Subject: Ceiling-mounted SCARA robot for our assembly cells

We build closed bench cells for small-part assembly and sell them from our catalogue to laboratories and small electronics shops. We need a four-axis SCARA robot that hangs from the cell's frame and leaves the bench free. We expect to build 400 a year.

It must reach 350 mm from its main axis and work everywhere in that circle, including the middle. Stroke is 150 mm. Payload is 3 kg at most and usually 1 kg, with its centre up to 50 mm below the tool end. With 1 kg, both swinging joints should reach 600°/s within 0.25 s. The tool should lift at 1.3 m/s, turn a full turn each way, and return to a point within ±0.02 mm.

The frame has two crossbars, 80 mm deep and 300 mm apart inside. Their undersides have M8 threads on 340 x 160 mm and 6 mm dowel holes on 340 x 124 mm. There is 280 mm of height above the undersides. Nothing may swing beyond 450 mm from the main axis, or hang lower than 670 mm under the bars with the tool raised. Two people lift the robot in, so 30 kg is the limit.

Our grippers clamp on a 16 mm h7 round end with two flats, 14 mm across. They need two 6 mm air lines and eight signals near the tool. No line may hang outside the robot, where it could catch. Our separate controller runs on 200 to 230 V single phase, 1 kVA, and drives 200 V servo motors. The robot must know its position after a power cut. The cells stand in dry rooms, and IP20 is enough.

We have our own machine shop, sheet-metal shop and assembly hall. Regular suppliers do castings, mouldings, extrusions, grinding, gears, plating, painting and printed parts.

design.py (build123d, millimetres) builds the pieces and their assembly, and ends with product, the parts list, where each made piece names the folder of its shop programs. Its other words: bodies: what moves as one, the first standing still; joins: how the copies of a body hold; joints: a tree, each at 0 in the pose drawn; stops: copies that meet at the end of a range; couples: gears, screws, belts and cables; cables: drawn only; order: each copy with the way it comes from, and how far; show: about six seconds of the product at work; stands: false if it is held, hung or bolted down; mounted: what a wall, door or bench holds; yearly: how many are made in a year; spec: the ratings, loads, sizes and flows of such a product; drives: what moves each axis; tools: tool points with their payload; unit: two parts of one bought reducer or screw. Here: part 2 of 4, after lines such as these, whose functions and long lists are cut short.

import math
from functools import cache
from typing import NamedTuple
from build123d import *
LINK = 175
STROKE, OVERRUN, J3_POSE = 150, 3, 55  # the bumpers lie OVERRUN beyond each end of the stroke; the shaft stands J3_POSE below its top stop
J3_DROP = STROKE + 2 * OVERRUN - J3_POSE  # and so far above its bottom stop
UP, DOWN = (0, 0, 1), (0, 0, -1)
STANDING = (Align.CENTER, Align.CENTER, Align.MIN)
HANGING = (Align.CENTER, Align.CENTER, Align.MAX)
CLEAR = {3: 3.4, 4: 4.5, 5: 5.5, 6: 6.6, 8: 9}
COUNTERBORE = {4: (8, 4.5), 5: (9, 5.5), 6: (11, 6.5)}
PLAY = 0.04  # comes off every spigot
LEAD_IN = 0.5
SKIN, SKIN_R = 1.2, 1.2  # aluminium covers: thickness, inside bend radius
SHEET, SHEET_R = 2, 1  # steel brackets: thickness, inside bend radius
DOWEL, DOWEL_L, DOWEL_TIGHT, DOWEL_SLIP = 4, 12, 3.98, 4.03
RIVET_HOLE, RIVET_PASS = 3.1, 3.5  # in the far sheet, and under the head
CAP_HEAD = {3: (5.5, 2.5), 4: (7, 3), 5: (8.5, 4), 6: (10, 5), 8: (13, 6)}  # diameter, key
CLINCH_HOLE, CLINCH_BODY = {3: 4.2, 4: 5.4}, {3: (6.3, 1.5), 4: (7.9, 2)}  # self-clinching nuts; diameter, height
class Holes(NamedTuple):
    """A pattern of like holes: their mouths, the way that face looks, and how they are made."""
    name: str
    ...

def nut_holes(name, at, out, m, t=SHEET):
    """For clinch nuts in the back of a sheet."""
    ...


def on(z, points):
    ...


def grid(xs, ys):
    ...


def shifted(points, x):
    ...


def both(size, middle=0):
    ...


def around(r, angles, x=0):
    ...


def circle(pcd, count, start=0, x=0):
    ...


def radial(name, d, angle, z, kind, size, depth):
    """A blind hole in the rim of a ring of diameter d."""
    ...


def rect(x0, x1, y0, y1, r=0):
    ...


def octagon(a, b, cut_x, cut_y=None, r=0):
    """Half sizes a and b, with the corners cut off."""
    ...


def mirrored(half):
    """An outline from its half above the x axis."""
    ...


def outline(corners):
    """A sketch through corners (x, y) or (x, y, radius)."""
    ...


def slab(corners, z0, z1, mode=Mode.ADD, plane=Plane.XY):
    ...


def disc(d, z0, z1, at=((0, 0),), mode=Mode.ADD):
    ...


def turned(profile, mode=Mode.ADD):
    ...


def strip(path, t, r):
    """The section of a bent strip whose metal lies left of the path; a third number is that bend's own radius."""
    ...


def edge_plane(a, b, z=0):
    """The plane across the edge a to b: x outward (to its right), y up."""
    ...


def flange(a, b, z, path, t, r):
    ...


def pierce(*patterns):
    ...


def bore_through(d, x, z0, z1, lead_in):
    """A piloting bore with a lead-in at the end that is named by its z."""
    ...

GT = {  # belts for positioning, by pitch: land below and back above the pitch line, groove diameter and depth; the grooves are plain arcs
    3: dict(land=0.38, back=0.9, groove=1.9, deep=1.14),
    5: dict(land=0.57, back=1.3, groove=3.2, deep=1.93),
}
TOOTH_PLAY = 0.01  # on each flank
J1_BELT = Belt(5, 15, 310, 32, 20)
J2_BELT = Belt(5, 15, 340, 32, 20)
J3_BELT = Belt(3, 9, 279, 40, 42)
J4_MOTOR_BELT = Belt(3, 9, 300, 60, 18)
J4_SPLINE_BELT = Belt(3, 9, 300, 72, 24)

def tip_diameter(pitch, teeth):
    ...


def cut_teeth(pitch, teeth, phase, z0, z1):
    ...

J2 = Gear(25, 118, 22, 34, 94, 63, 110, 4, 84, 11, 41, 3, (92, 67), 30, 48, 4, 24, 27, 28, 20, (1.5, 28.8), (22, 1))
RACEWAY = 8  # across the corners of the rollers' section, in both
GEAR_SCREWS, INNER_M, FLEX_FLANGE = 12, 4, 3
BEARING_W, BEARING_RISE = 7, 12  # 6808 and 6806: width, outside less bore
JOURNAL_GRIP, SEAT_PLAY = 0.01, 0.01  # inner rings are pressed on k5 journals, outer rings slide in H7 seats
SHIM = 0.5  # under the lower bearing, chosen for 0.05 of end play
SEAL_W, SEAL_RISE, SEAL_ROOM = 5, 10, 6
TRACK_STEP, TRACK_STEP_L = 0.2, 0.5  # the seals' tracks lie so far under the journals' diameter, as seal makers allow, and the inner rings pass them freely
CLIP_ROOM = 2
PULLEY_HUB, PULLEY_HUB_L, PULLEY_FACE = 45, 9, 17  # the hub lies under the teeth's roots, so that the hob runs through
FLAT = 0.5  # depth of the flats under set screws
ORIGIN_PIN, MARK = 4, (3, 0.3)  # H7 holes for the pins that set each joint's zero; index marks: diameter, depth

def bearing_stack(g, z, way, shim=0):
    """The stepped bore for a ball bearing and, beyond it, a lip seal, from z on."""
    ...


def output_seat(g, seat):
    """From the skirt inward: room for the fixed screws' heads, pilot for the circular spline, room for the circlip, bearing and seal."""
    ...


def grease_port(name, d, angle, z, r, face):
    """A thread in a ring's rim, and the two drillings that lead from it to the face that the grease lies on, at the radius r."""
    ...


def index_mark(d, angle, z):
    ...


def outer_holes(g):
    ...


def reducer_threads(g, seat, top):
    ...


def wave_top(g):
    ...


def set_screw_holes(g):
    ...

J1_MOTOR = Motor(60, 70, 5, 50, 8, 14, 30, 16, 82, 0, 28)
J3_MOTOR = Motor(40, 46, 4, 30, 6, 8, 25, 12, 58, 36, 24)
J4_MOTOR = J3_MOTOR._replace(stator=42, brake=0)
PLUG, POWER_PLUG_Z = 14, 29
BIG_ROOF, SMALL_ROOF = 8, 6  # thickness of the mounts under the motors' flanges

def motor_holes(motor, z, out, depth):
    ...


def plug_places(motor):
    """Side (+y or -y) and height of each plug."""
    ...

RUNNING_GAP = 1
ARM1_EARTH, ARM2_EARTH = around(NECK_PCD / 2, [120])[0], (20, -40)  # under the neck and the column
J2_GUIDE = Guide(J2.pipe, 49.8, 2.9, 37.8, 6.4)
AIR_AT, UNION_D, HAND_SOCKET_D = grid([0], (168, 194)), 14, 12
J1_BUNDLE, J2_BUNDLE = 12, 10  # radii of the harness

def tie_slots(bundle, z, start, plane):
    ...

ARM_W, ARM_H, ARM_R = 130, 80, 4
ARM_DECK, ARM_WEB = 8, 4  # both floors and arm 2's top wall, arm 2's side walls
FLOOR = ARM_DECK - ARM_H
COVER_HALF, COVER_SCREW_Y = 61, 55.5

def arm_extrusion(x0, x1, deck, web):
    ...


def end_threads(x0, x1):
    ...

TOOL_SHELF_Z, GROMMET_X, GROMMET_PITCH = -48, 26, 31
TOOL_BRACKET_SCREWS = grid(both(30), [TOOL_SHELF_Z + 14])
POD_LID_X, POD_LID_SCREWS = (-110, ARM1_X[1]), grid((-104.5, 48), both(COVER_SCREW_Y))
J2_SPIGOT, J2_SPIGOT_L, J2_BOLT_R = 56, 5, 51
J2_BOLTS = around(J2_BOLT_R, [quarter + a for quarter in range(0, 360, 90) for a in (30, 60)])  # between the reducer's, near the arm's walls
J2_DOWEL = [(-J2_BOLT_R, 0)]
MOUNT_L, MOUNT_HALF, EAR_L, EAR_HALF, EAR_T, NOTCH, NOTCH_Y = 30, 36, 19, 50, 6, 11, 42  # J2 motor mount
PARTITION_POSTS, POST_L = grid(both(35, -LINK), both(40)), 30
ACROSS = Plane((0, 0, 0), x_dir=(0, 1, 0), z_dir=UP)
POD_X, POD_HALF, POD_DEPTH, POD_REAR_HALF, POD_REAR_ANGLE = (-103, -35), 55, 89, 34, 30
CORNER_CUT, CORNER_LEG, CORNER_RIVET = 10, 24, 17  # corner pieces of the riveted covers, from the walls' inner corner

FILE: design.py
POD_RIVET_Z, POD_REAR_RIVET_X = (-14.5, -75), -54
SETBACK = SKIN + SKIN_R
POD_CORNER = (POD_X[0] + SKIN, POD_HALF - SKIN)
POD_REAR_X = POD_X[1] - (POD_CORNER[1] - POD_REAR_HALF) * math.tan(math.radians(POD_REAR_ANGLE))
POD_INNER_Z = (SETBACK + 0.2 - POD_DEPTH, -SETBACK - 0.2)
POD_SLANTS = [((POD_CORNER[0] + CORNER_CUT, POD_CORNER[1]), (POD_CORNER[0], POD_CORNER[1] - CORNER_CUT)), ((POD_X[1], POD_REAR_HALF), (POD_REAR_X, POD_CORNER[1]))]
POD_SLANTS += [((b[0], -b[1]), (a[0], -a[1])) for a, b in POD_SLANTS]


def slant_rivet(a, b, depth):
    face = edge_plane(a, b)
    middle = ((a[0] + b[0]) / 2, (a[1] + b[1]) / 2, POD_RIVET_Z[0])
    return Holes("lid rivet", [middle], tuple(face.x_dir), "drill", RIVET_HOLE, depth)


def rivet_holes(points, out, depth=2 * SKIN):
    return Holes("rivets", points, out, "drill", RIVET_HOLE, depth)


def eased(*patterns):
    """In the sheet under the heads, where they take up the bends' scatter."""
    return [h._replace(d=RIVET_PASS) for h in patterns]


POD_LID_RIVETS = [slant_rivet(a, b, 2 * SKIN) for a, b in POD_SLANTS]
POD_RIVETS = [*[rivet_holes([(x, s * POD_HALF, z) for x, z in grid((POD_CORNER[0] + CORNER_RIVET, POD_REAR_RIVET_X), POD_RIVET_Z)], (0, s, 0)) for s in (-1, 1)],
              rivet_holes([(POD_X[0], y, z) for y, z in grid(both(POD_CORNER[1] - CORNER_RIVET), POD_RIVET_Z)], (-1, 0, 0))]
POD_LID_HOLES = Holes("lid screws", on(-SKIN, POD_LID_SCREWS), DOWN, "drill", CLEAR[4], SKIN)


def make_pod_shell():
    front, side = POD_CORNER[1] - CORNER_CUT, POD_CORNER[0] + CORNER_CUT
    wall = [(-SETBACK - 1, 0), (0, 0), (0, POD_DEPTH - SKIN)]
    with BuildPart() as shell:
        slab(mirrored([(POD_X[0] + SETBACK, front), (side, POD_HALF - SETBACK), (POD_REAR_X, POD_HALF - SETBACK), (POD_X[1], POD_REAR_HALF)]), -POD_DEPTH, SKIN - POD_DEPTH)
        for a, b in (((POD_X[0], front), (POD_X[0], -front)), ((side, -POD_HALF), (POD_REAR_X, -POD_HALF)), ((POD_REAR_X, POD_HALF), (side, POD_HALF))):
            flange(a, b, -POD_DEPTH, wall, SKIN, SKIN_R)
        pierce(*eased(*POD_RIVETS))
    return shell.part


def make_pod_back():
    leg, side = POD_REAR_RIVET_X - 7, POD_CORNER[1]
    with BuildPart() as back:
        slab(strip([(leg, -side), (POD_REAR_X, -side), (POD_X[1], -POD_REAR_HALF), (POD_X[1], POD_REAR_HALF), (POD_REAR_X, side), (leg, side)], SKIN, SKIN_R), *POD_INNER_Z)
        pierce(*POD_RIVETS[:2], *eased(*POD_LID_RIVETS[1::2]))
    return back.part


CORNER_PATH = [(0, -CORNER_LEG), (0, -CORNER_CUT), (-CORNER_CUT, 0), (-CORNER_LEG, 0)]


def corner_rivets(heights):
    return [rivet_holes([(0, -CORNER_RIVET, z) for z in heights], (1, 0, 0), SKIN), rivet_holes([(-CORNER_RIVET, 0, z) for z in heights], (0, 1, 0), SKIN)]


def make_pod_corner():
    """The origin is the inner corner of the two walls that it joins."""
    with BuildPart() as corner:
        slab(strip(CORNER_PATH, SKIN, SKIN_R), *POD_INNER_Z)
        pierce(*corner_rivets(POD_RIVET_Z), *eased(slant_rivet(*CORNER_PATH[1:3], SKIN)))
    return corner.part


POD_TAB_W, POD_TAB_L = 8, 21


def make_pod_lid():
    """Its four tabs are bent down out of the motor's window, inside the pod's slanted faces."""
    window = mirrored([(POD_CORNER[0], POD_CORNER[1] - CORNER_CUT, 1), (POD_CORNER[0] + CORNER_CUT, POD_CORNER[1], 1), (POD_REAR_X, POD_CORNER[1], 1), (POD_X[1], POD_REAR_HALF, 1)])
    with BuildPart() as lid:
        slab(rect(*POD_LID_X, *both(COVER_HALF), 3), -SKIN, 0)
        slab(window, -SKIN, 0, Mode.SUBTRACT)
        for a, b in POD_SLANTS:
            tab = strip([(1, 0), (-2 * SKIN, 0), (-2 * SKIN, -POD_TAB_L)], SKIN, SKIN_R)
            slab(tab, *both(POD_TAB_W / 2, math.dist(a, b) / 2), plane=edge_plane(a, b))
        pierce(POD_LID_HOLES, *POD_LID_RIVETS)
    return lid.part


# ---------------------------------------------------------------- J2 and column; z = 0 is arm 1's underside, on the J2 axis
J2_D, J2_RING_Z, J2_OUTPUT_Z, COLUMN_TOP, COLUMN_FOOT = 124, -29.5, -56.5, -68, -258.5
J2_SEAT, OUTPUT_SPIGOT, OUTPUT_SPIGOT_L = -11, 50, 6
J2_ORIGIN_ANGLE, J2_ORIGIN_Z = 60, (-5.5, -42)  # with J2 at zero, a jig's two pins enter housing and output ring
J2_FACE, OUTPUT_TOP = J2_SEAT - J2.depth, J2_RING_Z - RUNNING_GAP
COLUMN_W, COLUMN_R = 88, 3
COLUMN_WALL, COLUMN_BOSS, COLUMN_SCREW = 4, 16, 36
COLUMN_SCREWS, COLUMN_DOWELS = grid(both(COLUMN_SCREW), both(COLUMN_SCREW)), grid(both(39), [0])
FLANGE_BOLTS = around(56, [face + a for face in range(0, 360, 90) for a in both(17.5)])
FLANGE_DOWEL = around(56, [-81])

J2_HOUSING = [(J2.journal + 2, J2_SPIGOT_L, LEAD_IN), (J2_SPIGOT - PLAY, J2_SPIGOT_L, LEAD_IN), (J2_SPIGOT - PLAY, 0), (J2_D, 0, LEAD_IN), (J2_D, J2_RING_Z, LEAD_IN),
              (J2.od, J2_RING_Z, LEAD_IN), (J2.od, J2_SEAT), *bearing_stack(J2, J2_SEAT, 1)]
J2_HOUSING_HOLES = [reducer_threads(J2, J2_SEAT, 0), Holes("arm screws", on(0, J2_BOLTS), UP, "tap", 5, -J2_SEAT),
                    Holes("arm dowel", on(0, J2_DOWEL), UP, "ream", DOWEL_TIGHT, DOWEL_L / 2, True)]
J2_GREASE_INLET = grease_port("grease nipple", J2_D, 90, J2_SEAT / 2, 28, J2_SEAT)
J2_HOUSING_SIDE_HOLES = [*J2_GREASE_INLET, radial("origin pin", J2_D, J2_ORIGIN_ANGLE, J2_ORIGIN_Z[0], "ream", ORIGIN_PIN, 4), index_mark(J2_D, 90, J2_RING_Z + 5)]


def make_j2_housing():
    with BuildPart() as housing:
        turned(J2_HOUSING)
        pierce(*J2_HOUSING_HOLES, *J2_HOUSING_SIDE_HOLES)
    return housing.part


J2_OUTPUT = [(J2_D, OUTPUT_TOP, LEAD_IN), (J2.od + 2, OUTPUT_TOP, LEAD_IN), *output_seat(J2, J2_SEAT),
             (J2.journal + 2, J2_OUTPUT_Z - OUTPUT_SPIGOT_L, LEAD_IN), (OUTPUT_SPIGOT - PLAY, J2_OUTPUT_Z - OUTPUT_SPIGOT_L, LEAD_IN), (OUTPUT_SPIGOT - PLAY, J2_OUTPUT_Z), (J2_D, J2_OUTPUT_Z, 0.3)]
J2_SPLINE_HOLES = Holes("circular spline screws", on(J2_OUTPUT_Z, circle(J2.inner_pcd, GEAR_SCREWS)), DOWN, "drill", CLEAR[INNER_M], J2_FACE - J2_OUTPUT_Z, sink=COUNTERBORE[INNER_M])
J2_OUTPUT_HOLES = [J2_SPLINE_HOLES, Holes("flange screws", on(J2_OUTPUT_Z, FLANGE_BOLTS), DOWN, "tap", 5, 12, True),
                   Holes("flange dowel", on(J2_OUTPUT_Z, FLANGE_DOWEL), DOWN, "ream", DOWEL_TIGHT, DOWEL_L / 2, True)]
J2_DRAIN = grease_port("grease drain", J2_D, 45, -51, 27, J2_FACE - CLIP_ROOM)
J2_OUTPUT_SIDE_HOLES = [*J2_DRAIN, radial("origin pin", J2_D, J2_ORIGIN_ANGLE, J2_ORIGIN_Z[1], "ream", ORIGIN_PIN, 4), index_mark(J2_D, -90, OUTPUT_TOP - 5)]


def make_j2_output_ring():
    with BuildPart() as ring:
        turned(J2_OUTPUT)
        pierce(*J2_OUTPUT_HOLES, *J2_OUTPUT_SIDE_HOLES)
    return ring.part


FLANGE_T = J2_OUTPUT_Z - COLUMN_TOP
GUIDE_STEP = J2_OUTPUT_Z - OUTPUT_SPIGOT_L - J2_GUIDE.flange_t - 0.1  # the pipe's guide lies on it
COLUMN_FLANGE = [(OUTPUT_SPIGOT, J2_OUTPUT_Z, LEAD_IN), (J2_D, J2_OUTPUT_Z, 0.3), (J2_D, COLUMN_TOP, LEAD_IN), (J2_GUIDE.hub + 0.4, COLUMN_TOP, 0.3),
                 (J2_GUIDE.hub + 0.4, GUIDE_STEP, LEAD_IN), (OUTPUT_SPIGOT, GUIDE_STEP)]
FLANGE_RING_HOLES = Holes("output ring screws", on(COLUMN_TOP, FLANGE_BOLTS), DOWN, "drill", CLEAR[5], FLANGE_T, sink=COUNTERBORE[5])
FLANGE_COLUMN_HOLES = Holes("column screws", on(J2_OUTPUT_Z, COLUMN_SCREWS), UP, "drill", CLEAR[6], FLANGE_T, sink=COUNTERBORE[6])
FLANGE_DOWEL_HOLES = Holes("dowels", on(J2_OUTPUT_Z, FLANGE_DOWEL + COLUMN_DOWELS), UP, "ream", DOWEL_SLIP, FLANGE_T)


def make_column_flange():
    with BuildPart() as flange_ring:
        turned(COLUMN_FLANGE)
        pierce(FLANGE_RING_HOLES, FLANGE_COLUMN_HOLES, FLANGE_DOWEL_HOLES)
    return flange_ring.part


COLUMN_H, ANCHOR_SCREWS = COLUMN_TOP - COLUMN_FOOT, grid((-12, 0), [9])
COLUMN_SIDE_HOLES = Holes("harness anchor screws", [(x, -COLUMN_W / 2, z) for x, z in ANCHOR_SCREWS], (0, -1, 0), "drill", CLEAR[3], COLUMN_WALL, sink=(6.8,))
COLUMN_END_HOLES = {out: [Holes("column screws", on(z, COLUMN_SCREWS), out, "tap", 6, 17, True), Holes("dowels", on(z, COLUMN_DOWELS), out, "ream", DOWEL_TIGHT, DOWEL_L / 2, True)]
                    for z, out in ((COLUMN_H, UP), (0, DOWN))}


def column_section():
    """A square tube with a screw boss in each corner and a dowel rib on two walls."""
    wall, boss, rib = COLUMN_W / 2 - COLUMN_WALL, COLUMN_W / 2 - COLUMN_BOSS + 2, COLUMN_DOWELS[1][0] - 4.5
    quarter = [(rib, 4.5, 2), (wall, 4.5, 2), (wall, boss, 2), (boss, boss, 5), (boss, wall, 2)]
    return rect(*both(COLUMN_W / 2), *both(COLUMN_W / 2), COLUMN_R), mirrored(quarter + [(-x, y, r) for x, y, r in quarter[::-1]])


def make_column():
    """z = 0 is its foot."""
    outside, hollow = column_section()
    with BuildPart() as column:
        slab(outside, 0, COLUMN_H)
        slab(hollow, 0, COLUMN_H, Mode.SUBTRACT)
        pierce(*COLUMN_END_HOLES[UP], *COLUMN_END_HOLES[DOWN], COLUMN_SIDE_HOLES)
    return column.part


ANCHOR_TIE_Z, ANCHOR_Y = 80, COLUMN_WALL - COLUMN_W / 2
ANCHOR_NUTS = nut_holes("anchor screws", [(x, ANCHOR_Y, z) for x, z in ANCHOR_SCREWS], (0, -1, 0), 3)


def make_harness_anchor():
    back, low, top = -J2_BUNDLE - SHEET, ANCHOR_TIE_Z - 12, ANCHOR_TIE_Z + 12
    start = back + SHEET + SHEET_R
    with BuildPart() as anchor:
        slab([(-18, 3, 2), (10, 3, 2), (10, top, 2), (start, top), (start, low - 20), (-18, low - 40)], -ANCHOR_Y - SHEET, -ANCHOR_Y, plane=Plane.XZ)
        slab(strip([(back, 18), (back, ANCHOR_Y), (0, ANCHOR_Y)], SHEET, SHEET_R), low, top)
        tie_slots(J2_BUNDLE, ANCHOR_TIE_Z, back, Plane.YZ)
        pierce(ANCHOR_NUTS)
    return anchor.part


# ---------------------------------------------------------------- arm 2; x = 0 is the J2 axis
ARM2_X = (-219, 56)
HOOD_X, HOOD_HALF_L, HOOD_HALF_W, HOOD_CUT = -139, 77, 55, 10  # plan of the shaft cover and the bottom cover
HOOD_H, HOOD_STEP_H, HOOD_STEP_X, TRAY_DEPTH = 245, 131, -9, 36
HOOD_SCREWS = grid(both(75.5), both(COVER_SCREW_Y))
TRAY_CORNER, FOOT_HOLE = (HOOD_HALF_L - SKIN, HOOD_HALF_W - SKIN), 0.4
TRAY_SCREWS = grid(both(TRAY_CORNER[0] - FOOT_HOLE), both(TRAY_CORNER[1] - FOOT_HOLE))
ELBOW_PLATE_X, ELBOW_SCREWS = (-45, 47), grid((-36, 41), both(54))
GROMMETS, GROMMET_D, GROMMET_HOLE, GROMMET_H = grid([GROMMET_X], (-GROMMET_PITCH, 0, GROMMET_PITCH)), 28, 22, 5
# Screw spline, size 16 x 16: both nuts have the same support bearing
SHAFT_D, SHAFT_L, LEAD = 16, 368, 16
NUT_PILOT, NUT_PILOT_L, NUT_FLANGE, NUT_FLANGE_T, NUT_PCD, NUT_BODY_L = 48, 7, 64, 6, 56, 14
SCREW_NUT, SPLINE_NUT = (32, 12, 28, 25), (36, 16, 34, 30)  # diameter, length inside and outside the seat, pulley's bolt circle
J3_MOTOR_X, J3_BELT_Z, J3_PLATE_SCREWS = J3_BELT.span() - LINK, -18.5, grid(both(12), both(28))
COUNTER_X, J4_SPLINE_BELT_Z, J4_MOTOR_BELT_Z = J4_SPLINE_BELT.span() - LINK, -62.5, -49
J4_MOTOR_X, J4_MOTOR_Z, J4_MOUNT_SCREWS = COUNTER_X + J4_MOTOR_BELT.span(), -27, grid(both(10), both(40))
HOLDER_SCREWS, J3_OPENING, COUNTER_OPENING = grid(both(12), both(41)), 48, 66
CABLE_HOLE, CABLE_HOLE_X, CABLE_HOLE_Y = 22, -134, 40  # their bushes pass the J3 motor's plugs
CABLE_WAYS = grid([CABLE_HOLE_X], both(CABLE_HOLE_Y))
GUARD_SCREW_X, GUARD_SCREW_Y = both(14), 41  # from the J3 motor's axis
ARM2_TOP_WINDOW, ARM2_LOW_WINDOW = rect(-34, 34, -34, 34, 13), rect(-42, 43, -48, 48, 9)


ARM2_COLUMN_HOLES = Holes("column screws", on(-ARM_DECK, COLUMN_SCREWS), DOWN, "drill", CLEAR[6], ARM_DECK)
ARM2_TOP_HOLES = [ARM2_COLUMN_HOLES, Holes("column dowels", on(0, COLUMN_DOWELS), UP, "ream", DOWEL_SLIP, ARM_DECK),
                  Holes("nut, motor mount and earth screws", on(0, circle(NUT_PCD, 6, 30, -LINK) + shifted(J3_PLATE_SCREWS, J3_MOTOR_X) + shifted(J4_MOUNT_SCREWS, J4_MOTOR_X) + [ARM2_EARTH]), UP, "tap", 4, ARM_DECK),
                  Holes("shaft cover screws", on(0, shifted(HOOD_SCREWS, HOOD_X)), UP, "tap", 4, 9.5, True),
                  Holes("lead guard screws", on(0, shifted(grid(GUARD_SCREW_X, both(GUARD_SCREW_Y)), J3_MOTOR_X)), UP, "drill", CLEAR[4], ARM_DECK),
                  Holes("J3 cable ways", on(0, CABLE_WAYS), UP, "drill", CABLE_HOLE, ARM_DECK)]
ARM2_LOW_HOLES = [Holes("nut, holder and cover screws", on(-ARM_H, circle(NUT_PCD, 6, 30, -LINK) + shifted(HOLDER_SCREWS, COUNTER_X) + shifted(TRAY_SCREWS, HOOD_X) + ELBOW_SCREWS), DOWN, "tap", 4, ARM_DECK)]


def make_arm_2_body():
    with BuildPart() as arm:
        arm_extrusion(*ARM2_X, ARM_DECK, ARM_WEB)
        bore_through(NUT_PILOT, -LINK, -ARM_DECK, 0, 0)
        bore_through(NUT_PILOT, -LINK, -ARM_H, FLOOR, -ARM_H)
        disc(J3_OPENING, -ARM_DECK, 0, [(J3_MOTOR_X, 0)], Mode.SUBTRACT)
        disc(COUNTER_OPENING, -ARM_H, FLOOR, [(COUNTER_X, 0)], Mode.SUBTRACT)
        slab(ARM2_TOP_WINDOW, -ARM_DECK, 0, Mode.SUBTRACT)
        slab(ARM2_LOW_WINDOW, -ARM_H, FLOOR, Mode.SUBTRACT)
        pierce(*ARM2_TOP_HOLES, *ARM2_LOW_HOLES, *end_threads(*ARM2_X))
    return arm.part


ELBOW_HOLES = Holes("plate screws", on(-SKIN, ELBOW_SCREWS), DOWN, "drill", CLEAR[4], SKIN)


def make_elbow_plate():
    with BuildPart() as plate:
        slab(rect(*ELBOW_PLATE_X, *both(COVER_HALF), 2), -SKIN, 0)
        disc(GROMMET_HOLE, -SKIN, 0, GROMMETS, Mode.SUBTRACT)
        pierce(ELBOW_HOLES)
    return plate.part


TOOL_BRACKET_NUTS = nut_holes("bracket screws", [(ARM2_X[1], y, z) for y, z in TOOL_BRACKET_SCREWS], (1, 0, 0), 4)


def make_tool_line_bracket():
    """Holds the hand's air unions and signal socket over the grommets; its skirt keeps fingers and hoses off the J4 belt"""
    low, skirt = TOOL_SHELF_Z - SHEET, GROMMET_X - 14
    with BuildPart() as bracket:
        slab(strip([(skirt, FLOOR + 1.5), (skirt, low), (ARM2_X[1], low), (ARM2_X[1], TOOL_BRACKET_SCREWS[0][1] + 8)], SHEET, SHEET_R), *both(55), plane=Plane.XZ)
        disc(UNION_D + 0.3, low, TOOL_SHELF_Z, GROMMETS[::2], Mode.SUBTRACT)
        disc(HAND_SOCKET_D + 0.3, low, TOOL_SHELF_Z, GROMMETS[1:2], Mode.SUBTRACT)
        pierce(TOOL_BRACKET_NUTS)
    return bracket.part


# The J3 motor's leads pass the belts in a duct on each side, and are tied before and after it; x = 0 is that motor's axis
GUARD_HALF_L, GUARD_FLANGE_HALF_L, GUARD_WALL_Y, GUARD_FLOOR = 54, 23, 25.5, -37
LEAD_BUNDLE, LEAD_TIE_W, TIE_STRIP = 4, 3.6, 6  # radius of the tied leads; width of their ties; half width of the strips that they are tied to
GUARD_TIE_X, GUARD_TIE_Y, STAY_X, STAY_TIE_Z = 79, 53.5, -25, 13
GUARD_NUTS = nut_holes("guard screws", on(-ARM_DECK, grid(GUARD_SCREW_X, [GUARD_SCREW_Y])), UP, 4, SKIN)
STAY_HOLES = Holes("guard screws", on(SKIN, grid(GUARD_SCREW_X, [0])), UP, "drill", CLEAR[4], SKIN)


def make_lead_guard():
    """The arm's top and side walls close the duct. Both ends are alike, so that it serves either side; a finger reaches its front end from the nose."""
    low, end, (inner, outer) = GUARD_FLOOR - SKIN, GUARD_TIE_X + TIE_STRIP, both(TIE_STRIP, GUARD_TIE_Y)
    half = [(GUARD_HALF_L, GUARD_WALL_Y + SETBACK, 0), (GUARD_HALF_L, inner, 4), (end, inner, 1), (end, outer, 1)]
    wall = [(GUARD_WALL_Y, -ARM_DECK - SETBACK), (GUARD_WALL_Y, low), (GUARD_WALL_Y + SETBACK + 1, low)]
    top = [(GUARD_SCREW_Y + TIE_STRIP, -ARM_DECK), (GUARD_WALL_Y, -ARM_DECK), (GUARD_WALL_Y, -ARM_DECK - SETBACK - 1)]
    with BuildPart() as guard:
        slab(half + [(-x, y, r) for x, y, r in half[::-1]], low, GUARD_FLOOR)
        slab(strip(wall, SKIN, SKIN_R), *both(GUARD_HALF_L), plane=Plane.YZ)
        slab(strip(top, SKIN, SKIN_R), *both(GUARD_FLANGE_HALF_L), plane=Plane.YZ)
        for x in both(GUARD_TIE_X):
            tie_slots(LEAD_BUNDLE, x, low, ACROSS.shift_origin((0, GUARD_TIE_Y, 0)))
        pierce(GUARD_NUTS)
    return guard.part


def make_lead_stay():
    """Stands on the top wall under a guard's screws, and holds the leads over their bush."""
    with BuildPart() as stay:
        slab(strip([(STAY_X, STAY_TIE_Z + TIE_STRIP), (STAY_X, 0), (GUARD_SCREW_X[1] + TIE_STRIP, 0)], SKIN, SKIN_R), *both(TIE_STRIP), plane=Plane.XZ)
        tie_slots(LEAD_BUNDLE, STAY_TIE_Z, STAY_X, Plane.YZ)
        pierce(STAY_HOLES)
    return stay.part


# ---------------------------------------------------------------- shaft cover and bottom cover, about the middle of their plan
HOOD_FLANGE_HOLES = Holes("cover screws", on(SKIN, HOOD_SCREWS), UP, "drill", CLEAR[4], SKIN)
HOOD_INNER_CUT = HOOD_CUT - SKIN * math.tan(math.radians(22.5)) * math.sqrt(2)


def make_shaft_cover_flange():
    with BuildPart() as ring:
        slab(rect(*both(HOOD_HALF_L + 3), *both(COVER_HALF), 3), 0, SKIN)
        slab(octagon(HOOD_HALF_L - 3, HOOD_HALF_W - 2.5, HOOD_CUT, r=2), 0, SKIN, Mode.SUBTRACT)
        pierce(HOOD_FLANGE_HOLES)
    return ring.part


def make_shaft_cover_shell():
    plan = [c[:2] for c in octagon(HOOD_HALF_L, HOOD_HALF_W, HOOD_CUT)]
    with BuildPart() as shell:
        slab(strip(plan, SKIN, SKIN_R), SKIN, HOOD_H)
        step = [(HOOD_STEP_X, HOOD_STEP_H, SKIN_R), (2 * HOOD_HALF_L, HOOD_STEP_H), (2 * HOOD_HALF_L, 2 * HOOD_H), (HOOD_STEP_X, 2 * HOOD_H)]
        slab(step, *both(HOOD_HALF_W), Mode.SUBTRACT, Plane.XZ)
    return shell.part


def make_shaft_cover_back():
    """Roof, riser, step and rear wall in one strip, welded between the shell's walls."""
    a, b = TRAY_CORNER
    rear = HOOD_HALF_W - HOOD_CUT - SKIN
    plan = mirrored([(-a, b - HOOD_INNER_CUT, SKIN_R), (HOOD_INNER_CUT - a, b, SKIN_R), (a - HOOD_INNER_CUT, b, SKIN_R), (a - SKIN_R, b - HOOD_INNER_CUT + SKIN_R), (a - SKIN_R, rear), (a + SKIN, rear)])
    with BuildPart() as back:
        slab(strip([(HOOD_HALF_L, SKIN), (HOOD_HALF_L, HOOD_STEP_H), (HOOD_STEP_X, HOOD_STEP_H), (HOOD_STEP_X, HOOD_H), (-a, HOOD_H)], SKIN, SKIN_R), *both(b), plane=Plane.XZ)
        slab(plan, 0, HOOD_H, Mode.INTERSECT)
    return back.part


TRAY_HOLE, TRAY_RIVET_Z, HOSE_SCREW = 44, -19, (63, -30)
TRAY_RIVETS = [*[rivet_holes([(x, s * HOOD_HALF_W, TRAY_RIVET_Z) for x in both(TRAY_CORNER[0] - CORNER_RIVET)], (0, s, 0)) for s in (-1, 1)],
               *[rivet_holes([(s * HOOD_HALF_L, y, TRAY_RIVET_Z) for y in both(TRAY_CORNER[1] - CORNER_RIVET)], (s, 0, 0)) for s in (-1, 1)]]


def make_bottom_cover():
    a, b, x, y = HOOD_HALF_L, HOOD_HALF_W, TRAY_CORNER[0] - CORNER_CUT, TRAY_CORNER[1] - CORNER_CUT
    lipped = [(-SETBACK - 1, 0), (0, 0), (0, TRAY_DEPTH - SKIN), (7, TRAY_DEPTH - SKIN)]
    plain = [(-SETBACK - 1, 0), (0, 0), (0, TRAY_DEPTH - 0.3)]
    with BuildPart() as tray:
        slab(octagon(a - SETBACK, b - SETBACK, CORNER_CUT - SKIN_R), -TRAY_DEPTH, SKIN - TRAY_DEPTH)
        for s in (-1, 1):
            flange((s * x, s * b), (-s * x, s * b), -TRAY_DEPTH, lipped, SKIN, SKIN_R)
            flange((s * a, -s * y), (s * a, s * y), -TRAY_DEPTH, plain, SKIN, SKIN_R)
        disc(TRAY_HOLE, -TRAY_DEPTH, SKIN - TRAY_DEPTH, [(-LINK - HOOD_X, 0)], Mode.SUBTRACT)
        disc(CLINCH_HOLE[4], -TRAY_DEPTH, SKIN - TRAY_DEPTH, [HOSE_SCREW], Mode.SUBTRACT)
        pierce(*eased(*TRAY_RIVETS))
    return tray.part


TRAY_FOOT_HOLE = Holes("cover screw", [(-FOOT_HOLE, -FOOT_HOLE, -SKIN)], DOWN, "drill", CLEAR[4], SKIN)


def make_bottom_cover_corner():
    a, b = CORNER_PATH[1:3]
    with BuildPart() as corner:
        slab(strip(CORNER_PATH, SKIN, SKIN_R), SETBACK + 0.2 - TRAY_DEPTH, -SETBACK)
        slab(strip([(0, -SETBACK - 1), (0, -SKIN), (10.5, -SKIN)], SKIN, SKIN_R), *both(4.5, math.dist(a, b) / 2), plane=edge_plane(a, b))
        pierce(*corner_rivets([TRAY_RIVET_Z]), TRAY_FOOT_HOLE)
    return corner.part


# ---------------------------------------------------------------- J3 and J4 drives
J3_PLATE = rect(-24, 24, -34, 34, 4)
J3_PLATE_SLOTS = Holes("plate slots", on(SMALL_ROOF, J3_PLATE_SCREWS), UP, "slot", CLEAR[4], SMALL_ROOF)
J3_PLATE_HOLES = motor_holes(J3_MOTOR, SMALL_ROOF, UP, SMALL_ROOF)


def make_j3_motor_plate():
    with BuildPart() as plate:
        slab(J3_PLATE, 0, SMALL_ROOF)
        bore_through(J3_MOTOR.pilot, 0, 0, SMALL_ROOF, SMALL_ROOF)
        pierce(J3_PLATE_SLOTS, J3_PLATE_HOLES)
    return plate.part


J4_MOUNT_L, J4_MOUNT_IN, J4_MOUNT_OUT, J4_EAR_L, J4_EAR_HALF = 22, 21, 27, 17, 46
J4_MOUNT_OUTLINE = mirrored([(-J4_MOUNT_L, J4_MOUNT_OUT, 2), (-J4_EAR_L, J4_MOUNT_OUT + 5, 7), (-J4_EAR_L, J4_EAR_HALF, 3), (J4_EAR_L, J4_EAR_HALF, 3), (J4_EAR_L, J4_MOUNT_OUT + 5, 7), (J4_MOUNT_L, J4_MOUNT_OUT, 2)])
J4_MOUNT_SLOTS = Holes("ear slots", on(-ARM_DECK - EAR_T, J4_MOUNT_SCREWS), DOWN, "slot", CLEAR[4], EAR_T)
J4_MOUNT_HOLES = motor_holes(J4_MOTOR, J4_MOTOR_Z, UP, SMALL_ROOF)


def make_j4_motor_mount():
    """A saddle that hangs under arm 2's top wall."""
    low = J4_MOTOR_Z - SMALL_ROOF
    with BuildPart() as mount:
        slab(J4_MOUNT_OUTLINE, low, -ARM_DECK)
        slab(rect(*both(J4_MOUNT_L), *both(J4_MOUNT_IN)), J4_MOTOR_Z, -ARM_DECK, Mode.SUBTRACT)
        for side in (-1, 1):
            slab(rect(*both(J4_MOUNT_L), side * J4_MOUNT_OUT, side * J4_EAR_HALF), low, -ARM_DECK - EAR_T, Mode.SUBTRACT)
        bore_through(J4_MOTOR.pilot, 0, low, J4_MOTOR_Z, J4_MOTOR_Z)
        pierce(J4_MOUNT_SLOTS, J4_MOUNT_HOLES)
    return mount.part


# Countershaft: z = 0 is arm 2's underside.
COUNTER_D, COUNTER_COLLAR, COUNTER_TOP, COUNTER_FLAT_Z = 10, 13, 45.5, 2
COUNTER_BEARING, COUNTER_BEARING_W, COUNTER_BEARING_Z = 22, 6, (-26, -8)  # 6900
HOLDER_OUTLINE, HOLDER_BOSS, HOLDER_LIP, CAP_PCD = rect(-20, 20, -48, 48, 6), 38, 19, 30
WAVE_WASHER_H, WAVE_WASHER_T = 1.2, 0.3  # on the cap; it preloads both bearings
COUNTER_FOOT, COUNTER_JOURNAL = COUNTER_BEARING_Z[0], COUNTER_D + JOURNAL_GRIP
HOLDER_FOOT = COUNTER_FOOT - WAVE_WASHER_H
COUNTERSHAFT = [(0, COUNTER_TOP), (COUNTER_D - 0.02, COUNTER_TOP, LEAD_IN), (COUNTER_D - 0.02, 1), (COUNTER_JOURNAL, 0), (COUNTER_JOURNAL, COUNTER_BEARING_Z[1]), (COUNTER_COLLAR, COUNTER_BEARING_Z[1]),
                (COUNTER_COLLAR, COUNTER_FOOT + COUNTER_BEARING_W), (COUNTER_JOURNAL, COUNTER_FOOT + COUNTER_BEARING_W), (COUNTER_JOURNAL, COUNTER_FOOT + 0.3, LEAD_IN), (0, COUNTER_FOOT + 0.3)]
HOLDER_SLOTS = Holes("flange slots", on(-EAR_T, HOLDER_SCREWS), DOWN, "slot", CLEAR[4], EAR_T)
HOLDER_CAP_THREADS = Holes("cap screws", on(HOLDER_FOOT, circle(CAP_PCD, 3)), DOWN, "tap", 3, 7.5, True)
CAP_HOLES = Holes("cap screws", on(-SHEET, circle(CAP_PCD, 3)), DOWN, "drill", CLEAR[3], SHEET)


def make_countershaft():
    with BuildPart() as shaft:
        turned(COUNTERSHAFT)
        slab(rect(COUNTER_D / 2 - FLAT, COUNTER_D, *both(COUNTER_D)), COUNTER_FLAT_Z, COUNTER_TOP, Mode.SUBTRACT)
    return shaft.part


def make_countershaft_holder():
    with BuildPart() as holder:
        slab(HOLDER_OUTLINE, -EAR_T, 0)
        disc(HOLDER_BOSS, HOLDER_FOOT, -EAR_T)
        bore_through(COUNTER_BEARING + SEAT_PLAY, 0, HOLDER_FOOT, COUNTER_BEARING_Z[1] + COUNTER_BEARING_W, HOLDER_FOOT)
        disc(HOLDER_LIP, HOLDER_FOOT, 0, mode=Mode.SUBTRACT)
        pierce(HOLDER_SLOTS, HOLDER_CAP_THREADS)
    return holder.part


def make_bearing_cap():
    with BuildPart() as cap:
        disc(HOLDER_BOSS + 2, -SHEET, 0)
        disc(HOLDER_LIP, -SHEET, 0, mode=Mode.SUBTRACT)
        pierce(CAP_HOLES)
    return cap.part


# ---------------------------------------------------------------- stop collars
COLLAR_D, COLLAR_H, COLLAR_Z, COLLAR_SLIT, COLLAR_SCREW_X, COLLAR_SEAT = 36, 13, 29, 1.5, 12, -5
BUMPER_D, BUMPER_H, BUMPER_BORE = 38, 5, 15.5
TIP_Z = -ARM_H - SPLINE_NUT[2] - J3_POSE - BUMPER_H - COLLAR_H - COLLAR_Z  # below arm 2's top
TOP_BUMPER_Z = SCREW_NUT[2] + J3_DROP - TIP_Z  # above the tip
SHAFT_CLIP_Z, SHAFT_CLIP = TOP_BUMPER_Z + BUMPER_H + COLLAR_H, (1, 15.2)  # DIN 471 behind the upper collar, so that the shaft can't drop out: thickness, groove diameter
COLLAR = [(SHAFT_D, COLLAR_H, 0.3), (COLLAR_D, COLLAR_H, LEAD_IN), (COLLAR_D, 0, LEAD_IN), (SHAFT_D, 0, 0.3)]

COLLAR_HOLES = [Holes("clamp screw", [(COLLAR_SCREW_X, -COLLAR_D / 2, COLLAR_H / 2)], (0, -1, 0), "drill", CLEAR[4], COLLAR_D / 2, sink=(COUNTERBORE[4][0], COLLAR_D / 2 + COLLAR_SEAT)),
                Holes("clamp thread", [(COLLAR_SCREW_X, 0, COLLAR_H / 2)], (0, -1, 0), "tap", 4, COLLAR_D / 2)]


def make_stop_collar():
    with BuildPart() as collar:
        turned(COLLAR)
        pierce(*COLLAR_HOLES)
        slab(rect(0, COLLAR_D, *both(COLLAR_SLIT / 2)), 0, COLLAR_H, Mode.SUBTRACT)
    return collar.part


# ---------------------------------------------------------------- bought: screws, pins and rivets
PAN_HEAD = {3: (5.6, 2.4), 4: (8, 3.1)}  # diameter, height


def shank(m, length):
    return [(m, -length, 0.12 * m), (0, -length)]


def hex_socket(key, top, depth):
    extrude(Pos(0, 0, top) * hexagon(key), amount=-depth, mode=Mode.SUBTRACT)


def hexagon(across):
    with BuildSketch() as sketch:
        RegularPolygon(across / 2, 6, major_radius=False)
    return sketch.sketch


@cache
def make_cap_screw(m, length, spring=0, plain=0):
    """ISO 4762; with captive washers, z = 0 is their underside."""
    (head, key), lift = CAP_HEAD[m], spring + plain
    under = [(head, lift), (head - 1.5, lift), (head, lift - 0.2), (head, plain)] if spring else [(head, 0)]
    under += [(head + 2, plain), (head + 2, 0)] if plain else []
    with BuildPart() as screw:
        turned([(0, lift + m), (head, lift + m, 0.09 * m), *under, (m, 0), *shank(m, length - lift)])
        hex_socket(key, lift + m, 0.55 * m)
    return screw.part


@cache
def make_pan_screw(m, length):
    head, high = PAN_HEAD[m]
    with BuildPart() as screw:
        revolve(Plane.XZ * outline([(0, high), (head / 2, high, 0.58 * high), (head / 2, 0), (0, 0)]), Axis.Z)
        turned([(0, 0), (m, 0), *shank(m, length)])
        with Locations((0, 0, high)):
            for turn in (0, 90):
                Box(1.1 * m, 0.22 * m, 0.55 * high, rotation=(0, 0, turn), align=HANGING, mode=Mode.SUBTRACT)
    return screw.part


def make_countersunk_screw(m, length):
    with BuildPart() as screw:
        turned([(0, 0), (2.24 * m, 0), (m, -0.62 * m), *shank(m, length)])
        hex_socket(2, 0, 1.2)
    return screw.part


def make_set_screw(m, length):
    with BuildPart() as screw:
        turned([(0, 0), (m, 0), *shank(m, length)])
        hex_socket(m / 2, 0, 2.3)
    return screw.part


def make_washer(bore, outside, t):
    with BuildPart() as washer:
        turned([(bore, 0), (outside, 0), (outside, t), (bore, t)])
    return washer.part


def make_dowel():
    with BuildPart() as dowel:
        turned([(0, 0), (DOWEL, 0, 0.4), (DOWEL, DOWEL_L, 0.4), (0, DOWEL_L)])
    return dowel.part


def make_blind_rivet():
    """3 x 6 with a dome head, as set in two sheets."""
    back = -2 * SKIN
    with BuildPart() as rivet:
        turned([(0, 0.3), (2, 0.3), (2, 1.3), (4.2, 1.05), (6.3, 0.45), (6.3, 0), (3, 0), (3, back), (4.3, back - 0.6), (4.3, back - 1.5), (3.2, back - 3), (0, back - 3.5)])
    return rivet.part


def make_post():
    """Hexagon standoff M4, male and female."""
    with BuildPart() as post:
        extrude(hexagon(7), amount=POST_L)
        turned([(0, 0), (4, 0), *shank(4, 6)])
        disc(4, POST_L - 10, POST_L, mode=Mode.SUBTRACT)
    return post.part


@cache
def make_clinch_nut(m, high):
    body = CLINCH_BODY[m][0]
    with BuildPart() as nut:
        turned([(m, high), (body, high), (body, 0), (CLINCH_HOLE[m], 0), (CLINCH_HOLE[m], -0.9), (m, -0.9)])
    return nut.part


def make_stud(m, length):
    """Self-clinching; z = 0 is the sheet's far face."""
    with BuildPart() as stud:
        turned([(0, 0), (m, 0), (m, length, 0.12 * m), (0, length)])
    return stud.part


def make_lock_nut(m, high):
    """With a nylon insert."""
    key = CAP_HEAD[m][0]
    with BuildPart() as nut:
        extrude(hexagon(key), amount=0.8 * m)
        turned([(0, 0), (key - 0.3, 0), (key - 0.3, high, 0.4), (0, high)])
        disc(m, 0, high, mode=Mode.SUBTRACT)
    return nut.part


def make_circlip(t, groove):
    """On the input shafts it has no lugs, and stays clear of the bearing's outer ring."""
    with BuildPart() as clip:
        disc(groove + 4.6, 0, t)
        disc(groove, 0, t, mode=Mode.SUBTRACT)
        slab(rect(0, groove, -2, 2), 0, t, Mode.SUBTRACT)
    return clip.part


GREASE_NIPPLE_D = 6  # thread, major diameter
GREASE_NIPPLE_DEEP = 5.5  # length of the thread
GREASE_NIPPLE_AF = 7  # hexagon, across flats
GREASE_NIPPLE_BODY = 3  # height of the hexagon
GREASE_NIPPLE_ANGLE = 0  # the head's lean from the thread's axis
GREASE_NIPPLE_Z = 3  # height at which the head's axis leaves the thread's
GREASE_NIPPLE_OUT = 0  # along the head's axis to its foot
GREASE_NIPPLE_HEAD = 6.5  # diameter of the head's bead, which the coupler grips


def make_grease_nipple_nipple():
    lean = math.radians(GREASE_NIPPLE_ANGLE)
    along = (math.sin(lean), 0, math.cos(lean))
    with BuildPart() as nipple:
        Cylinder(GREASE_NIPPLE_D / 2, GREASE_NIPPLE_DEEP, align=(Align.CENTER, Align.CENTER, Align.MAX))
        chamfer(nipple.edges().group_by(Axis.Z)[0], 0.6)
        with BuildSketch():
            RegularPolygon(GREASE_NIPPLE_AF / 2, 6, major_radius=False, rotation=30)  # a flat faces +x
        extrude(amount=GREASE_NIPPLE_BODY)
        with BuildSketch(Plane(origin=(0, 0, GREASE_NIPPLE_Z), x_dir=(along[2], 0, -along[0]), z_dir=(0, -1, 0))):  # half the head
            f = GREASE_NIPPLE_OUT
            Polygon((0, 0), (3, 0), (3, f), (2.45, f + 1.4), (2.45, f + 2.8), (GREASE_NIPPLE_HEAD / 2, f + 3.8), (GREASE_NIPPLE_HEAD / 2, f + 4.9), (1.6, f + 7.5), (0, f + 7.5), align=None)
        revolve(axis=Axis((0, 0, GREASE_NIPPLE_Z), along))
        with Locations(Plane(origin=(0, 0, GREASE_NIPPLE_Z), x_dir=(along[2], 0, -along[0]), z_dir=along).offset(GREASE_NIPPLE_OUT + 7.5)):
            Cylinder(1, 1, mode=Mode.SUBTRACT)
            with Locations((0, 0, -0.9)):
                Sphere(0.9)  # the ball that closes it
        with Locations((0, 0, -GREASE_NIPPLE_DEEP)):
            Cylinder(1.25, GREASE_NIPPLE_DEEP + GREASE_NIPPLE_Z, align=(Align.CENTER, Align.CENTER, Align.MIN), mode=Mode.SUBTRACT)
    return nipple.part


def make_shim(g):
    return make_washer(g.journal + BEARING_RISE - 4, g.journal + BEARING_RISE - 0.4, SHIM)


def make_wave_washer():
    """Three waves, at its working height; 2.1 high when free."""
    rise = (WAVE_WASHER_H - WAVE_WASHER_T) / 2
    rims = [Edge.make_spline([(x, y, rise + rise * math.cos(3 * math.atan2(y, x))) for x, y in circle(d, 36)], periodic=True) for d in (17.8, 21.6)]
    with BuildPart() as washer:
        extrude(Face.make_surface_from_curves(*rims), amount=WAVE_WASHER_T, dir=UP)
    return washer.part


# ---------------------------------------------------------------- bought: bearings, seals and reducers
BALL_D = 3.5


def ball_path(bore, outside, width, grow=0.0, mode=Mode.ADD):
    with Locations((0, 0, width / 2)):
        Torus((bore + outside) / 4, BALL_D / 2 + grow, mode=mode)


@cache
def make_bearing_inner(bore, outside, width):
    land = bore + 0.32 * (outside - bore)
    with BuildPart() as ring:
        turned([(bore, 0, 0.3), (land, 0), (land, width), (bore, width, 0.3)])
        ball_path(bore, outside, width, 0.03, Mode.SUBTRACT)
    return ring.part


@cache
def make_bearing_outer(bore, outside, width):
    """With its balls and shields."""
    land, rim = bore + 0.32 * (outside - bore) + 0.1, outside - 0.28 * (outside - bore)
    with BuildPart() as ring:
        turned([(outside, 0, 0.3), (outside, width, 0.3), (rim, width), (rim, width - 0.4), (land, width - 0.4), (land, 0.4), (rim, 0.4), (rim, 0)])
        ball_path(bore, outside, width)
    return ring.part


def make_lip_seal(g):
    """z = 0 is the air side."""
    d, rim = g.journal, g.journal + SEAL_RISE
    with BuildPart() as seal:
        turned([(d + 2.2, 0), (rim, 0, 0.4), (rim, SEAL_W, 0.4), (rim - 2.6, SEAL_W), (rim - 2.6, 1.4), (d + 3.4, 1.4), (d + 3, 2.4), (d + 4, 3.4), (d + 3, 4.7), (d + 2, 4.7), (d - TRACK_STEP, 3.6), (d + 2, 1.4)])
    return seal.part


def make_o_ring(bore):
    with BuildPart() as ring:
        Torus(bore / 2 + 0.5, 0.5)
    return ring.part


O_GROOVE = 0.8  # deep, for a 1 mm cord


def o_groove(bore, z0):
    turned([(bore - 0.3, z0), (bore + 2.5, z0), (bore + 2.5, z0 + O_GROOVE), (bore - 0.3, z0 + O_GROOVE)], Mode.SUBTRACT)


def raceway(g, grow=0.0):
    """The square section that the crossed rollers sweep."""
    z, half = -(g.ring + FLEX_FLANGE) / 2, RACEWAY / 2 + grow
    return [(g.pilot - 2 * half, z), (g.pilot, z - half), (g.pilot + 2 * half, z), (g.pilot, z + half)]


def inner_threads(g):
    return Holes("output screws", on(-g.depth, circle(g.inner_pcd, GEAR_SCREWS)), DOWN, "tap", INNER_M, 12)


def wave_threads(g):
    return Holes("input shaft screws", on(wave_top(g), circle(g.wave_pcd, 4, 45)), UP, "tap", g.wave_m, g.wave_w)


def make_reducer_outer_ring(g):
    """The crossed roller bearing's outer race, with its rollers."""
    with BuildPart() as ring:
        turned([(g.pilot + 0.2, -FLEX_FLANGE), (g.od - PLAY, -FLEX_FLANGE), (g.od - PLAY, -g.ring, LEAD_IN), (g.pilot + 0.2, -g.ring)])
        turned(raceway(g))
        pierce(outer_holes(g))
    return ring.part


def make_flexspline(g):
    seat = g.o_rings[0] - 8
    with BuildPart() as hat:
        turned([(g.od - PLAY, 0, LEAD_IN), (g.od - PLAY, -FLEX_FLANGE), (g.pilot + 0.2, -FLEX_FLANGE), (g.pilot + 0.2, -2.2), (g.cup + 0.6, -2.2), (g.cup + 0.6, 1 - g.depth),
                (g.cup - 0.6, 1 - g.depth), (g.cup - 0.6, -1.6), (seat, -1.6), (seat, 0)])
        o_groove(g.o_rings[0], -O_GROOVE)
        pierce(outer_holes(g))
    return hat.part


def make_circular_spline(g):
    """Also the crossed roller bearing's inner race."""
    top = -FLEX_FLANGE - 1
    with BuildPart() as ring:
        turned([(g.cup + 0.8, -g.depth), (g.pilot - PLAY, -g.depth, LEAD_IN), (g.pilot - PLAY, top), (g.cup + 4, top), (g.cup + 4, wave_top(g) + 2), (g.cup + 0.8, wave_top(g))])
        turned(raceway(g, 0.08), Mode.SUBTRACT)
        o_groove(g.o_rings[1], -g.depth)
        pierce(inner_threads(g))
    return ring.part


def make_wave_generator(g):
    """Cam and flexible ball bearing."""
    low, top, rim, bore = 1 - g.depth, wave_top(g), g.cup - 0.8, g.journal + JOURNAL_GRIP + SEAT_PLAY
    with BuildPart() as wave:
        turned([(bore, low, 0.3), (rim, low, 0.3), (rim, top, 0.3), (rim - 3, top), (rim - 3, top - 1), (rim - 12, top - 1), (rim - 12, top), (bore, top, LEAD_IN)])
        pierce(wave_threads(g))
    return wave.part


# ---------------------------------------------------------------- bought: motors, belts and pulleys
def motor_body(motor, z0, z1):
    """The square section with its corners cut away for the screws."""
    half, waist = motor.side / 2, motor.pcd / 2 / math.sqrt(2) - CAP_HEAD[motor.m][0] / 2 - 0.7
    quarter = [(half, waist, 1), (waist, waist, 3.5), (waist, half, 1)]
    slab(mirrored(quarter + [(-x, y, r) for x, y, r in quarter[::-1]]), z0, z1)


def rotor_profile(motor, gap=0.0):
    core, journal, end = 0.48 * motor.side + 2 * gap, motor.shaft + 2 * gap, motor.stator + motor.brake + 10 + gap
    z0, z1 = motor.flange_t + 4 - gap, motor.stator - 8 + gap
    return [(0, end), (journal, end), (journal, z1), (core, z1), (core, z0), (journal, z0), (journal, -motor.shaft_l, LEAD_IN), (0, -motor.shaft_l)]


def make_motor_stator(motor):
    with BuildPart() as case:
        slab(rect(*both(motor.side / 2), *both(motor.side / 2), 3), 0, motor.flange_t)
        motor_body(motor, motor.flange_t, motor.stator)
        turned([(0, 0), (motor.pilot - PLAY, 0), (motor.pilot - PLAY, -2.5, LEAD_IN), (0, -2.5)])
        turned(rotor_profile(motor, 0.05), Mode.SUBTRACT)
        disc(CLEAR[motor.m], 0, motor.flange_t, circle(motor.pcd, 4, 45), Mode.SUBTRACT)
    return case.part


def make_motor_section(motor, z0, length):
    """The brake or the encoder, on the motor's tail."""
    with BuildPart() as section:
        motor_body(motor, z0, z0 + length)
        turned(rotor_profile(motor, 0.05), Mode.SUBTRACT)
    return section.part


def make_motor_plugs(motor):
    with BuildPart() as plugs:
        for side, z in plug_places(motor).values():
            slab(rect(*both(PLUG / 2), side * motor.side / 2, side * (motor.side / 2 + motor.plug), 1.5), *both(PLUG / 2, z))
    return plugs.part


KEY_W, KEY_H = 5, 2  # DIN 6885 on the 14 mm shafts


def make_motor_rotor(motor):
    with BuildPart() as rotor:
        turned(rotor_profile(motor))
        if motor.shaft > 10:
            slab(rect(-motor.shaft / 2 - KEY_H, 0, *both(KEY_W / 2)), 1 - motor.shaft_l, -10)
        else:
            slab(rect(motor.shaft / 2 - FLAT, motor.shaft, *both(motor.shaft)), -motor.shaft_l, -4, Mode.SUBTRACT)
    return rotor.part


def make_belt(belt):
    form, inside = GT[belt.pitch], []
    tooth = [(u, form["groove"] / 2 - form["land"] - form["deep"] + h) for u, h in around(form["groove"] / 2 - TOOTH_PLAY, range(180, 361, 30))]
    for k in range(belt.length // belt.pitch):
        root, above = [Vector(belt.point((k + 0.5) * belt.pitch, h)) for h in (0, 1)]
        out = above - root
        inside += [tuple(root + Vector(out.Y, -out.X) * u + out * min(h, -form["land"]))[:2] for u, h in [(tooth[0][0], 0), *tooth[1:-1], (tooth[-1][0], 0)]]
    (r1, r2), c = [r + form["back"] for r in belt.radii()], belt.span()
    a = math.asin((r1 - r2) / c)
    top1, top2 = (r1 * math.sin(a), r1 * math.cos(a)), (c + r2 * math.sin(a), r2 * math.cos(a))
    with BuildPart() as loop:
        with BuildSketch(Plane.XY.offset(-belt.width / 2)):
            with BuildLine():
                Line(top1, top2)
                ThreePointArc(top2, (c + r2, 0), (top2[0], -top2[1]))
                Line((top2[0], -top2[1]), (top1[0], -top1[1]))
                ThreePointArc((top1[0], -top1[1]), (-r1, 0), top1)
            make_face()
            Polygon(*inside[::-1], align=None, mode=Mode.SUBTRACT)
        extrude(amount=belt.width, dir=UP)
    return loop.part


class Pulley(NamedTuple):
    """A flanged stock pulley: z = 0 is the middle of its teeth, the hub lies above."""
    pitch: int
    teeth: int
    bore: float
    hub: float
    phase: float

    def sizes(self):
        """Half the width between the flanges, flange thickness, hub length."""
        return (8.5, 1.5, 8) if self.pitch == 5 else (5.15, 1.2, 7.5)

    def threads(self):
        face, rim, hub_l = self.sizes()
        return [Holes("set screw", [(x * self.hub / 2, y * self.hub / 2, face + rim + hub_l / 2)], (x, y, 0), "tap", 4, (self.hub - self.bore) / 2 + 0.7) for x, y in ((1, 0), (0, 1))]


ROTOR1_TURN = -45  # both set screws look out from under the bridge
J1_MOTOR_PULLEY = Pulley(5, J1_BELT.driver, J1_MOTOR.shaft, 25, J1_BELT.phases()[1] - ROTOR1_TURN)
J2_MOTOR_PULLEY = J1_MOTOR_PULLEY._replace(phase=-J2_BELT.phases()[1])
J3_MOTOR_PULLEY = Pulley(3, J3_BELT.driver, J3_MOTOR.shaft, 24, J3_BELT.phases()[1])
J4_MOTOR_PULLEY = Pulley(3, J4_MOTOR_BELT.driver, J4_MOTOR.shaft, 18, J4_MOTOR_BELT.phases()[1])
COUNTER_WHEEL = Pulley(3, J4_MOTOR_BELT.driven, COUNTER_D, 26, J4_MOTOR_BELT.phases()[0])
COUNTER_PINION = Pulley(3, J4_SPLINE_BELT.driver, COUNTER_D, 20, -J4_SPLINE_BELT.phases()[1])


def make_stock_pulley(pulley):
    (face, rim, hub_l), tips = pulley.sizes(), tip_diameter(pulley.pitch, pulley.teeth)
    with BuildPart() as part:
        disc(tips, -face, face)
        cut_teeth(pulley.pitch, pulley.teeth, pulley.phase, -face, face)
        disc(tips + 4.5, -face - rim, -face)
        disc(tips + 4.5, face, face + rim)
        disc(pulley.hub, face + rim, face + rim + hub_l)
        disc(pulley.bore + 0.02, -face - rim, face + rim + hub_l, mode=Mode.SUBTRACT)
        if pulley.pitch == 5:
            slab(rect(-pulley.bore / 2 - KEY_H - 0.3, 0, *both(KEY_W / 2 + 0.01)), -face - rim, face + rim + hub_l, Mode.SUBTRACT)
        pierce(*pulley.threads())
    return part.part


def make_input_pulley(g, belt):
    """Bored to the input shaft; z = 0 is its hub's end."""
    top, tips = PULLEY_HUB_L + PULLEY_FACE, tip_diameter(belt.pitch, belt.driven)
    with BuildPart() as pulley:
        turned([(g.pulley_seat, top, LEAD_IN), (tips, top), (tips, PULLEY_HUB_L), (PULLEY_HUB, PULLEY_HUB_L), (PULLEY_HUB, 0, LEAD_IN), (g.pulley_seat, 0, 0.2)])
        cut_teeth(belt.pitch, belt.driven, belt.phases()[0], PULLEY_HUB_L, top)
        pierce(*set_screw_holes(g))
    return pulley.part


# The nuts' pulleys are hobbed from end to end, and recessed and drilled to them: z = 0 is the nut's end, the nut lies above.
NUT_RECESS, NUT_PULLEY_FACE, NUT_PULLEY_BORE = 3.5, 11, 18
J3_PULLEY_T = NUT_PULLEY_FACE / 2 - J3_BELT_Z - SCREW_NUT[1]
J4_PULLEY_T = J4_SPLINE_BELT_Z + NUT_PULLEY_FACE / 2 + ARM_H - SPLINE_NUT[1]
J3_PULLEY_HOLES = Holes("nut screws", on(-J3_PULLEY_T, circle(SCREW_NUT[3], 6)), DOWN, "drill", CLEAR[4], J3_PULLEY_T)
J4_PULLEY_HOLES = Holes("nut screws", on(-J4_PULLEY_T, circle(SPLINE_NUT[3], 6)), DOWN, "drill", CLEAR[4], J4_PULLEY_T)


def make_j3_nut_pulley():
    tips = tip_diameter(J3_BELT.pitch, J3_BELT.driven)
    with BuildPart() as pulley:
        turned([(SCREW_NUT[0], NUT_RECESS, LEAD_IN), (tips, NUT_RECESS), (tips, -J3_PULLEY_T), (NUT_PULLEY_BORE, -J3_PULLEY_T, 0.3), (NUT_PULLEY_BORE, 0, 0.3), (SCREW_NUT[0], 0)])
        cut_teeth(J3_BELT.pitch, J3_BELT.driven, J3_BELT.phases()[0], -J3_PULLEY_T, NUT_RECESS)
        pierce(J3_PULLEY_HOLES)
    return pulley.part


def make_j4_spline_pulley():
    top, tips = NUT_PULLEY_FACE - J4_PULLEY_T, tip_diameter(J4_SPLINE_BELT.pitch, J4_SPLINE_BELT.driven)
    with BuildPart() as pulley:
        turned([(SPLINE_NUT[0], top, LEAD_IN), (tips, top), (tips, -J4_PULLEY_T), (NUT_PULLEY_BORE, -J4_PULLEY_T, 0.3), (NUT_PULLEY_BORE, 0, 0.3), (SPLINE_NUT[0], 0)])
        cut_teeth(J4_SPLINE_BELT.pitch, J4_SPLINE_BELT.driven, -J4_SPLINE_BELT.phases()[0], -J4_PULLEY_T, top)
        pierce(J4_PULLEY_HOLES)
    return pulley.part


# ---------------------------------------------------------------- bought: screw spline
GROOVE_R, GROOVE_DEPTH, PLAIN_END, SPLINE_GROOVES = 1.2, 0.7, 24, 6
TOOL_FLAT_Z, TOOL_FLAT_L, TOOL_FLAT_DEPTH = 10, 10, 1
GROOVE_CIRCLE = SHAFT_D + 2 * (GROOVE_R - GROOVE_DEPTH)


def make_spline_shaft():
    """z = 0 is the tip, where the tool clamps on 16 h7; all tracks run off the top end, over which the nuts come on."""
    start = COLLAR_Z + COLLAR_H + 2
    turns = math.ceil((SHAFT_L - start) / LEAD)
    helix = Helix(LEAD, LEAD, GROOVE_CIRCLE / 2)
    turn = Solid.sweep(Face(Wire.make_circle(GROOVE_R, Plane.XZ.shift_origin((GROOVE_CIRCLE / 2, 0, 0)))), Wire(helix.edges()), is_frenet=True)
    with BuildPart() as shaft:
        turned([(0, 0), (SHAFT_D, 0, LEAD_IN), (SHAFT_D, SHAFT_L, LEAD_IN), (0, SHAFT_L)])
        for k in range(turns):
            with Locations(Location((0, 0, start + k * LEAD), (0, 0, 15))):
                add(turn, mode=Mode.SUBTRACT, clean=False)
        disc(2 * GROOVE_R - 0.4, PLAIN_END, SHAFT_L, circle(GROOVE_CIRCLE, SPLINE_GROOVES, 45), Mode.SUBTRACT)
        turned([(d, z) for d, z, _ in rect(SHAFT_CLIP[1], SHAFT_D + 1, SHAFT_CLIP_Z, SHAFT_CLIP_Z + SHAFT_CLIP[0] + 0.1)], Mode.SUBTRACT)
        with Locations((0, 0, TOOL_FLAT_Z)):
            with PolarLocations(SHAFT_D / 2, 2, start_angle=180, angular_range=180):
                Box(2 * TOOL_FLAT_DEPTH, SHAFT_D, TOOL_FLAT_L, align=STANDING, mode=Mode.SUBTRACT)
    return shaft.part


NUT_FLANGE_HOLES = Holes("flange screws", on(NUT_FLANGE_T, circle(NUT_PCD, 6, 30)), UP, "drill", CLEAR[4], NUT_FLANGE_T)


def nut_race(nut, gap=0.0):
    return [(0, -3 - gap), (nut[0] + 6 + 2 * gap, -3 - gap), (nut[0] + 6 + 2 * gap, NUT_BODY_L - 4 + gap), (0, NUT_BODY_L - 4 + gap)]


def nut_threads(nut):
    return Holes("pulley screws", on(-nut[1], circle(nut[3], 6)), DOWN, "tap", 4, 10)


def make_nut_housing(nut):
    """z = 0 seats on the arm; the pilot lies below."""
    bore, pilot = nut[0] + 0.2, NUT_PILOT - PLAY
    with BuildPart() as housing:
        turned([(bore, NUT_BODY_L), (NUT_PILOT - 4, NUT_BODY_L, 1), (NUT_PILOT - 4, NUT_FLANGE_T), (NUT_FLANGE, NUT_FLANGE_T, LEAD_IN), (NUT_FLANGE, 0, LEAD_IN),
                (pilot, 0), (pilot, -NUT_PILOT_L, LEAD_IN), (bore, -NUT_PILOT_L)])
        turned(nut_race(nut, 0.05), Mode.SUBTRACT)
        pierce(NUT_FLANGE_HOLES)
    return housing.part
